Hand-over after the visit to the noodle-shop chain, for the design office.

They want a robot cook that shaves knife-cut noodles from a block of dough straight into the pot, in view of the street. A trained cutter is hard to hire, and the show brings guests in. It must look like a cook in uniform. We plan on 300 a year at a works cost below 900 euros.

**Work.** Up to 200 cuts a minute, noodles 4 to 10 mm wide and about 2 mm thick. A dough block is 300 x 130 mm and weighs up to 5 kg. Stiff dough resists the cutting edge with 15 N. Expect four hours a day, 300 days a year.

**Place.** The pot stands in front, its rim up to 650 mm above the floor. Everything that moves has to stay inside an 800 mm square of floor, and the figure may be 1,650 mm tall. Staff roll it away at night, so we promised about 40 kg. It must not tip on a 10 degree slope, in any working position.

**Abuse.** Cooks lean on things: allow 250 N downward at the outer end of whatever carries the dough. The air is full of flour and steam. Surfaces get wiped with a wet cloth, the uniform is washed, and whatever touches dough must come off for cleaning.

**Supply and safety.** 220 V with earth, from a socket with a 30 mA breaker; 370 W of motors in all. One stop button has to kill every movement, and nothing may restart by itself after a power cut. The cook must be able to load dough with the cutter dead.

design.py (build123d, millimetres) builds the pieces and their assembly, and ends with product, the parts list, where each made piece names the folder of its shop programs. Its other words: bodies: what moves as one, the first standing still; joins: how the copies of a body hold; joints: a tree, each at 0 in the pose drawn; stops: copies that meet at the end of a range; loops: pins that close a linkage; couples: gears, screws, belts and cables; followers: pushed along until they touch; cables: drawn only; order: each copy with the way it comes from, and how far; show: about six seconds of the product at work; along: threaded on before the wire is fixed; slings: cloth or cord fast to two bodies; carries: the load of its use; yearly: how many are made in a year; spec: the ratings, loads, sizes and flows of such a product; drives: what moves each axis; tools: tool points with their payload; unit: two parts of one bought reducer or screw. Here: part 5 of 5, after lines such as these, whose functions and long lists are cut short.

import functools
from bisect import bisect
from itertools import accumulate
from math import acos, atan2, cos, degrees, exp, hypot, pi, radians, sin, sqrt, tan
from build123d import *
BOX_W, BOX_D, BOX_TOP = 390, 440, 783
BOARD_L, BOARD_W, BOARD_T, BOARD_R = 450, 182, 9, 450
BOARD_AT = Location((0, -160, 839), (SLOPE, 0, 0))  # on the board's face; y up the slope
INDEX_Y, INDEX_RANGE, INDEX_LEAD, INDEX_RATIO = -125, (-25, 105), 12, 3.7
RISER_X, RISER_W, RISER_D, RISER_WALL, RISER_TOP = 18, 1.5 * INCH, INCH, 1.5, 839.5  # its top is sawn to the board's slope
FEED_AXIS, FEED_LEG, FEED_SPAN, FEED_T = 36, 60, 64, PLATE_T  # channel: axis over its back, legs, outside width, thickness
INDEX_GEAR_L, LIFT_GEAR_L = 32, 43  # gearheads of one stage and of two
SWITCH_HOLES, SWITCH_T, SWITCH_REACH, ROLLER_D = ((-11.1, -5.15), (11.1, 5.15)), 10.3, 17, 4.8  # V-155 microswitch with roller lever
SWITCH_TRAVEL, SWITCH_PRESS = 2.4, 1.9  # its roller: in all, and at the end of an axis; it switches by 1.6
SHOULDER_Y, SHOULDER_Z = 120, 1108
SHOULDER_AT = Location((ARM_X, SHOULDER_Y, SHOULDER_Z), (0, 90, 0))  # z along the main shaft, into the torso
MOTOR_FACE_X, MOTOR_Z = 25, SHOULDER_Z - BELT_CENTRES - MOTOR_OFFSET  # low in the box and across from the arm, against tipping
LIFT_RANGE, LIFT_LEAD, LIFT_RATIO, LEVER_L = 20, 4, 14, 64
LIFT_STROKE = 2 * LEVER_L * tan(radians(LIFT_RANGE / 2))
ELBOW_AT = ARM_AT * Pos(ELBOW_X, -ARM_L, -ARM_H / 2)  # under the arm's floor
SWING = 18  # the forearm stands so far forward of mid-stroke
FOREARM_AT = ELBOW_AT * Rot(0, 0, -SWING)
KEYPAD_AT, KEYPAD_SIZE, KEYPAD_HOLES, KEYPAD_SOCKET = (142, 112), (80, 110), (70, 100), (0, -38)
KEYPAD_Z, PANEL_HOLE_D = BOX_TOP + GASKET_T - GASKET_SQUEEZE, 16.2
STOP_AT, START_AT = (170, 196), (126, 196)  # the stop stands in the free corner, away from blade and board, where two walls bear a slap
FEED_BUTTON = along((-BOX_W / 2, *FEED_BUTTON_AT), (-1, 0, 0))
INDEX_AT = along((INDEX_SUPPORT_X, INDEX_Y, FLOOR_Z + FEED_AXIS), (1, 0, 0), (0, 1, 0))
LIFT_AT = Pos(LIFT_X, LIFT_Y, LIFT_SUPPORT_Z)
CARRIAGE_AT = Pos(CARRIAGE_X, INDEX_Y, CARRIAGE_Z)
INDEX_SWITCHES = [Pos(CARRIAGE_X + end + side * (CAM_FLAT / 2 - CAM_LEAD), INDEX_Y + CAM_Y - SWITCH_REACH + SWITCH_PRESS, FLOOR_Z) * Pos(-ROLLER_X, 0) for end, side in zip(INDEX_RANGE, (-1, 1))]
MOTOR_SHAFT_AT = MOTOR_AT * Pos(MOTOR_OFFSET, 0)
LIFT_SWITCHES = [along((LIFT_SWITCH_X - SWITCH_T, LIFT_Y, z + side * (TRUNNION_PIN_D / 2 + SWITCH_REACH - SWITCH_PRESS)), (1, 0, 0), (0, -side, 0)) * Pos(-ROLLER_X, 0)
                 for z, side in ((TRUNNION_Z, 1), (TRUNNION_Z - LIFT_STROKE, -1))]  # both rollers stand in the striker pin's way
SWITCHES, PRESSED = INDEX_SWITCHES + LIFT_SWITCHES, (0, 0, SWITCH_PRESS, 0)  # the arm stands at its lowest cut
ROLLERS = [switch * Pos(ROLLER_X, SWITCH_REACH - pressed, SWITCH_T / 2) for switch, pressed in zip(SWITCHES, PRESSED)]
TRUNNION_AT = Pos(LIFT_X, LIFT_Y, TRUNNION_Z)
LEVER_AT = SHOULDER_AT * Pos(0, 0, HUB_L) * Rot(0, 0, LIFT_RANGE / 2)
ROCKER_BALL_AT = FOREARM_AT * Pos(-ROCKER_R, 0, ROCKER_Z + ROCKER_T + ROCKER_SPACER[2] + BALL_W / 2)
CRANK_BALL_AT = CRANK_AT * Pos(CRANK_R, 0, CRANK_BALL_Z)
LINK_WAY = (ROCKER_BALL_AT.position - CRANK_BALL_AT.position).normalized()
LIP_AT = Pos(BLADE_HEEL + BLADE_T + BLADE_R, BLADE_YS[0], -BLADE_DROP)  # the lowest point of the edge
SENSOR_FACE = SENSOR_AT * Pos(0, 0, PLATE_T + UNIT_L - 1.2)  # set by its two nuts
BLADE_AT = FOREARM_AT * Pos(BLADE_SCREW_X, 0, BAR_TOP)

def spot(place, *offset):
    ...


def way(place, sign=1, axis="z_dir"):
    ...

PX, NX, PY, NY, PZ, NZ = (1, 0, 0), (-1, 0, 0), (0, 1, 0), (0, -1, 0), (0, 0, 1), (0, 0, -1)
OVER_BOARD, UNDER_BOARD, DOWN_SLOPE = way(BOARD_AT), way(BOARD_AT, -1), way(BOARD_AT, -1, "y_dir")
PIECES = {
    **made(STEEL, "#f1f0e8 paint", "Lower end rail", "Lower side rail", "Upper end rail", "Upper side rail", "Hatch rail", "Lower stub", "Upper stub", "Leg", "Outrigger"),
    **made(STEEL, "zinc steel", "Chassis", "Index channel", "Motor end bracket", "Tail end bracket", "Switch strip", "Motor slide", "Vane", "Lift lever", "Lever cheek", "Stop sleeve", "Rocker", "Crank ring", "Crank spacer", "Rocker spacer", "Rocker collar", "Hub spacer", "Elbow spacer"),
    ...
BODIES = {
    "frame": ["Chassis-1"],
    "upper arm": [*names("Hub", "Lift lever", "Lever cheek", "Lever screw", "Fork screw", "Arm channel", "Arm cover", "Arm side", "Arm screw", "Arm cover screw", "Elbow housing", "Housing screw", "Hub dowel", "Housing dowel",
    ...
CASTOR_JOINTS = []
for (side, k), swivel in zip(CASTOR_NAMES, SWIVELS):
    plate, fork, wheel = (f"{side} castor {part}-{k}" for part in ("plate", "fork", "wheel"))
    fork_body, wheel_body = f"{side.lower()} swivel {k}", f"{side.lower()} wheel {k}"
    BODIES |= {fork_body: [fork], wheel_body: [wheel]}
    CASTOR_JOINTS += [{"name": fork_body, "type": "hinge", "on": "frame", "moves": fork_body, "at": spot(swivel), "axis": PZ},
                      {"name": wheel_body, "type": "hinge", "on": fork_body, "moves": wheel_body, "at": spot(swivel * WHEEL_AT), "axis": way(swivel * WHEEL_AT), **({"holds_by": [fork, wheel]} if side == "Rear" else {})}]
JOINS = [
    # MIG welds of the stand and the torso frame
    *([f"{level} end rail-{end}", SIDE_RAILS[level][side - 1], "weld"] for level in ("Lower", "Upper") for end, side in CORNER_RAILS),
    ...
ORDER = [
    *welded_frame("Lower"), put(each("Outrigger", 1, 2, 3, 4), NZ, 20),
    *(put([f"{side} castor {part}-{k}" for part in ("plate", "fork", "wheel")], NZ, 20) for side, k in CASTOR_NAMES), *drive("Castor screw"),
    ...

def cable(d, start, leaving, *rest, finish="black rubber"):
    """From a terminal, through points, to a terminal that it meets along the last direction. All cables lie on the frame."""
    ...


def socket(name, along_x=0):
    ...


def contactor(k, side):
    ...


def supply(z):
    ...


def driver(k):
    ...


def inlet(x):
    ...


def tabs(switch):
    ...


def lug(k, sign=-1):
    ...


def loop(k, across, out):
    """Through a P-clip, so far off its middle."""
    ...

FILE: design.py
# Rails. 220 V, from a socket with 30 mA residual-current protection: inlet with 5 A fuse and two-pole switch, then the power supply and the contactor.
# 220 V switched, 2 A: the contactor feeds only the brushless driver (400 W; it also reads the cutting motor's Hall sensors), so the arm is raised and dough is loaded with the cutter dead.
# 24 V 4.2 A: power supply to the controller board, its 5 V converter and the stroke sensor; and through the red stop button to the drive rail.
# 24 V drive rail, 3.4 A: the coils of contactor, brake relay and feed relay, and through the feed relay's contact and a blocking diode the motor rail. It has no capacitor, so it is dead as soon as the stop contact opens.
#   The green button starts the coil and its own contact holds it; the controller can drop it, but not pull it in. The white button and the feed relay, on the controller board, work likewise.
#   So a stop or a mains failure cuts all three drives, and none of them restarts by itself.
#   The brake relay drops within 10 ms, 12 degrees of the crank: it opens the driver's RUN input and closes BRAKE, and the driver, on the charge that it holds, stops the crank within an eighth of a turn.
# 24 V motor rail, 3.2 A: the 470 uF capacitor and a DRV8871 for each feed motor; the two run in turn. The index is limited to 3.2 A and is braked on a ramp, not shorted.
#   Each of its stops returns 0.33 J at most, which the capacitor and a 5 kW suppressor diode take at under 35 V; the blocking diode keeps that from the supply, the converter and the coils.
#   The lift gives 28 N m at the shoulder for each ampere over its idle current. It is limited to 2.6 A raising, 60 N m, and to 0.94 A lowering, where it needs 0.5 A at most.
#   Stalled, with the arm's weight, the blade then presses with 80 N at mid-stroke and 160 N at the rear end; the controller raises the arm when the encoder shows a stall.
# 5 V 0.5 A: the board's converter; ATmega328P, keypad, the two feed encoders and the four limit switches, each on an input of its own and closed at rest, so that a broken lead stops its axis.
# Earth: inlet to the studs of chassis and deck, chassis to the hood's stud, and to power supply, driver and cutting motor in their cables.
EARTH_GREEN = "#9bc41c plastic"
CABLES = [
    cable(6, *inlet(-15), (-34, 140, 742), *loop(1, 4.2, 0)[::-1], (-32, 35, 733), contactor(2, 1), NZ),  # mains to the contactor
    cable(3, *inlet(-6), (-26, 150, 742), *loop(1, 2.6, 5.2)[::-1], (-31, 50, 718), (-40, 44, 676), (-31, 44, 657), *lug(1), finish=EARTH_GREEN),
    cable(6, *inlet(3), (-15, 180, 747.5), (-14, 163, 741), (-12, 155, 725), (-8, 162, 710), (2, 179, 705), (24, 196, 712), supply(16), PX),  # mains to the power supply
    cable(3, *inlet(13), (-5, 180, 748), (-2, 170, 751), (6, 166, 758), (13, 173, 764), (21, 200, 766), (35, 214, 766), *lug(2), finish=EARTH_GREEN),
    cable(3, *lug(1, 1), (-28, 40, 666), (-16, 38, 692), (14, 48, 716), (100, 46, 719), (166, 28, 722), (172, -6, 744), (140, -18, 756), (70, -18, 758), (48, 0, 758), (70, 16, 758), (130, 4, 748), (164, -14, 724), (183, -10, 722),
          *lug(3), finish=EARTH_GREEN),  # the hood's only lead; its loop lets the hood stand on the bench in front
    cable(4, (*STOP_AT, BOX_TOP - 34), NZ, (166, 188, 735), (138, 177, 717), (60, 177, 696), (0, 180, 692), (-34, 152, 702), (-41, 112, 723), *loop(1, -4.6, -1.6)[::-1], (-52, 44, 718), (-110, 4, 708), (-164, -2, 694), socket("stop")[0], NZ),
    cable(4, (*START_AT, BOX_TOP - 34), NZ, (121, 188, 735), (94, 182, 724), (50, 182, 702), (-4, 187, 698), (-38, 164, 710), (-43, 116, 729), *loop(1, -0.6, -4.4)[::-1], (-50, 44, 725), (-65, 2, 702), socket("start")[0], NZ),
    cable(3, spot(FEED_BUTTON, 0, 0, -34), PX, (-150, 138, 734), (-156, 100, 722), (-172, 56, 710), (-182, 24, 700), socket("feeds")[0], NZ),
    cable(5, supply(-16), NX, (20, 194, 683), (-16, 164, 690), (-32, 116, 722), *loop(1, -2.4, 3.6)[::-1], (-45, 40, 729), (-110, 16, 718), (-165, 19, 696), socket("24 V")[0], NZ),
    cable(4, *socket("contactor"), (-78, -22, 702), (-58, -16, 727), contactor(1, -1), NZ),  # its coil and holding contact
    cable(6, contactor(4, -1), PZ, (24, -10, 738), (80, -2, 740), driver(2), NZ),  # mains to the driver
    cable(8, driver(3), PZ, (152, 24, 738), (152, 52, 749), (152, SHOULDER_Y - 40, MOTOR_Z + 18.5), (0, 0.91, -0.42)),  # cutting motor: phases, Hall sensors, earth
    cable(4, *socket("driver"), (-98, -25, 704), (-54, -24, 746), (16, 2, 750), (54, 10, 734), driver(1), NZ),
    cable(5, *socket("index motor"), (-164, -40, 692), (-167, -70, 691), spot(INDEX_AT, 22, 0, -FEED_SPAN - 90), NY),
    cable(3, *socket("index encoder"), (-154, -34, 704), (-180, -74, 698), spot(INDEX_AT, 16, 0, -FEED_SPAN - 104), NY),
    cable(3, *socket("index limits", -2), (-127, -32, 686), (-100, -42, 682), (-78, -47, 666), (-66, -60, 657), *tabs(INDEX_SWITCHES[0])),
    cable(3, *socket("index limits", 2), (-124, -31, 679), (-102, -39, 673), (-88, -46, 666), (-84, -62, 655), (-70, -82, 653), (-30, -84, 653), (45, -84, 653), (73, -67, 655), *tabs(INDEX_SWITCHES[1])),
    cable(5, *socket("lift motor"), (-150, 47, 704), (-116, 84, 756), *loop(2, 1, 4), (-124, 110, 868), (-152, 138, 891), spot(LIFT_AT, 0, -22, -FEED_SPAN - LIFT_GEAR_L - 58), PY),
    cable(3, *socket("lift encoder"), (-142, 50, 700), (-114, 92, 756), *loop(2, 5, 0.5), (-120, 118, 858), (-152, 148, 877), spot(LIFT_AT, 0, -16, -FEED_SPAN - LIFT_GEAR_L - 72), PY),

    cable(3, *socket("lift limits", -2), (-131, 46, 700), (-110, 82, 756), *loop(2, -2, -0.5), *loop(3, -2, -0.5), (-109, 121, 1026), (-110, 142, 1056), (-110, 152, 1090), (-115, 151, 1118), (-121, 153, 1144),
          (-122, 166, 1157), (-122, 183, 1157), spot(LIFT_SWITCHES[0], -19, -2.4, SWITCH_T / 2), NZ),
    cable(3, *socket("lift limits", 2), (-125, 44, 700), (-112, 79, 756), *loop(2, -4, 3), *loop(3, -2, 4), (-114, 119, 1026), (-118, 141, 1054), (-121, 152, 1075), *tabs(LIFT_SWITCHES[1])),
    cable(4, *socket("stroke"), (-109, 45, 700), (-105, 86, 756), *loop(2, 2, -4), *loop(3, 3, -3), (-98, 108, 1022), (-86, 138, 1048), (-88, 159, 1084), (-81, 162, 1104), spot(SENSOR_FACE, 0, 0, -45), PX),
    cable(4, *socket("keypad"), (-87, 41, 706), (-58, 53, 752), (20, 56, 760), (90, 66, 772), spot(Pos(*KEYPAD_AT, KEYPAD_Z) * Pos(*KEYPAD_SOCKET), -6, 0, -6), PX),
]

product = {
    "name": "Noodle-shaving cook robot",
    "yearly": 300,
    "pieces": PIECES,
    "bodies": BODIES,
    "joins": JOINS,
    "joints": [
        {"name": "shoulder", "type": "hinge", "on": "frame", "moves": "upper arm", "at": spot(SHOULDER_AT), "axis": NX, "range": [0, LIFT_RANGE]},
        {"name": "crank", "type": "hinge", "on": "upper arm", "moves": "crank", "at": spot(SHOULDER_AT), "axis": NX},
        {"name": "elbow", "type": "hinge", "on": "upper arm", "moves": "forearm", "at": spot(ELBOW_AT), "axis": OVER_BOARD, "range": [SWING - 36, SWING + 36]},  # the crank swings it 35 each way
        {"name": "rod", "type": "ball", "on": "forearm", "moves": "rod", "at": spot(ROCKER_BALL_AT), "axis": [round(v, 6) for v in LINK_WAY]},
        {"name": "cutting motor", "type": "hinge", "on": "frame", "moves": "cutting motor shaft", "at": spot(MOTOR_SHAFT_AT), "axis": NX},
        {"name": "lift nut", "type": "slide", "on": "frame", "moves": "lift nut", "at": spot(TRUNNION_AT), "axis": NZ, "range": [0, round(LIFT_STROKE, 2)]},
        {"name": "lift screw", "type": "hinge", "on": "frame", "moves": "lift screw", "at": spot(LIFT_AT), "axis": PZ},
        {"name": "index", "type": "slide", "on": "frame", "moves": "carriage", "at": spot(CARRIAGE_AT), "axis": PX, "range": list(INDEX_RANGE)},
        {"name": "index screw", "type": "hinge", "on": "frame", "moves": "index screw", "at": spot(INDEX_AT), "axis": NX},
        *({"name": f"roller {k}", "type": "slide", "on": "frame", "moves": f"roller {k}", "at": spot(place), "axis": way(place, -1, "y_dir"), "range": [-pressed, round(SWITCH_TRAVEL - pressed, 1)]}
          for k, (place, pressed) in enumerate(zip(ROLLERS, PRESSED), 1)),
        *CASTOR_JOINTS,
    ],
    "stops": [{"joint": "index", "at": end, "between": [f"Linear block-{block}", f"Stop ring-{ring}"]} for end, block, ring in zip(INDEX_RANGE, (1, 3), (1, 2))],
    "followers": [{"joint": f"roller {k}", "between": [f"Switch roller-{k}", striker], "toward": -1} for k, striker in enumerate(["Carriage-1"] * 2 + ["Striker pin-1"] * 2, 1)],
    "loops": [
        {"between": ["rod", "crank"], "type": "ball", "at": spot(CRANK_BALL_AT), "axis": PX},
        {"between": ["upper arm", "lift nut"], "type": "slot", "at": spot(TRUNNION_AT), "axis": PX, "along": way(LEVER_AT, 1, "y_dir")},
    ],
    "couples": [
        {"follows": "cutting motor", "drive": "crank", "between": ["Motor pulley-1", "Shaft pulley-1"], "belt": "Belt-1"},
        {"follows": "lift screw", "drive": "lift nut", "ratio": 360 / LIFT_LEAD, "between": ["Lift screw-1", "Lift nut-1"], "unit": True},
        {"follows": "index screw", "drive": "index", "ratio": 360 / INDEX_LEAD, "between": ["Index screw-1", "Index nut-1"], "unit": True},
    ],
    "drives": [
        {"joint": "shoulder", "by": ["Lift motor-1", "Lift motor shaft-1"], "rated": 30, "peak": 60, "speed": 12},  # it comes down at 1.8 degrees a second; the screw locks itself; the bridge gives the peak only when raising
        {"joint": "crank", "by": ["Cutting motor-1", "Cutting motor shaft-1"], "rated": 10, "peak": 15, "speed": 1200, "with": "shoulder"},  # 200 strokes a minute
        {"joint": "index", "by": ["Index motor-1", "Index motor shaft-1"], "rated": 200, "peak": 210, "speed": 160},  # a 10 mm step takes 82 ms of the 90 that the blade spends behind the loaf
    ],
    "tools": [{"on": "Blade-1", "at": spot(BLADE_AT * LIP_AT), "payload_kg": 0.1},  # a strip of dough
              {"on": "Dough board-1", "at": spot(BOARD_AT, 55, 0, 40), "payload_kg": 5}],
    "slings": [["Oversleeve-1", "upper arm", "forearm"]],
    "cables": CABLES,
    "order": ORDER,
    "show": [{"move": {"shoulder": 19, "crank": 0, "index": 0}, "seconds": 1},
             {"move": {"shoulder": 8, "crank": 0, "index": 100}, "seconds": 1},
             {"move": {"shoulder": 8, "crank": -1440, "index": -20}, "seconds": 2, "steady": True},  # one layer; turning this way, the crank presses the arm down on its nut
             {"move": {"shoulder": 4, "crank": -1440, "index": -20}, "seconds": 0.3},
             {"move": {"shoulder": 4, "crank": -2880, "index": 100}, "seconds": 2, "steady": True},
             {"move": {"shoulder": 0, "crank": -2880, "index": 0}, "seconds": 0.7}],
    "carries": [{"on": ["Dough board-1"], "newtons": 50}],
    "spec": {"grams": 40000, "volts": 220, "watts": 370,
             "loads": [{"on": "Blade-1", "newtons": 15, "way": way(FOREARM_AT, 1, "y_dir")},  # the cut through stiff dough
                       {"on": "Dough board-1", "newtons": 250, "way": NZ, "at": spot(BOARD_AT, RISER_X, 10 - BOARD_L / 2, 0)}]},  # a cook leans on the board's low end
}
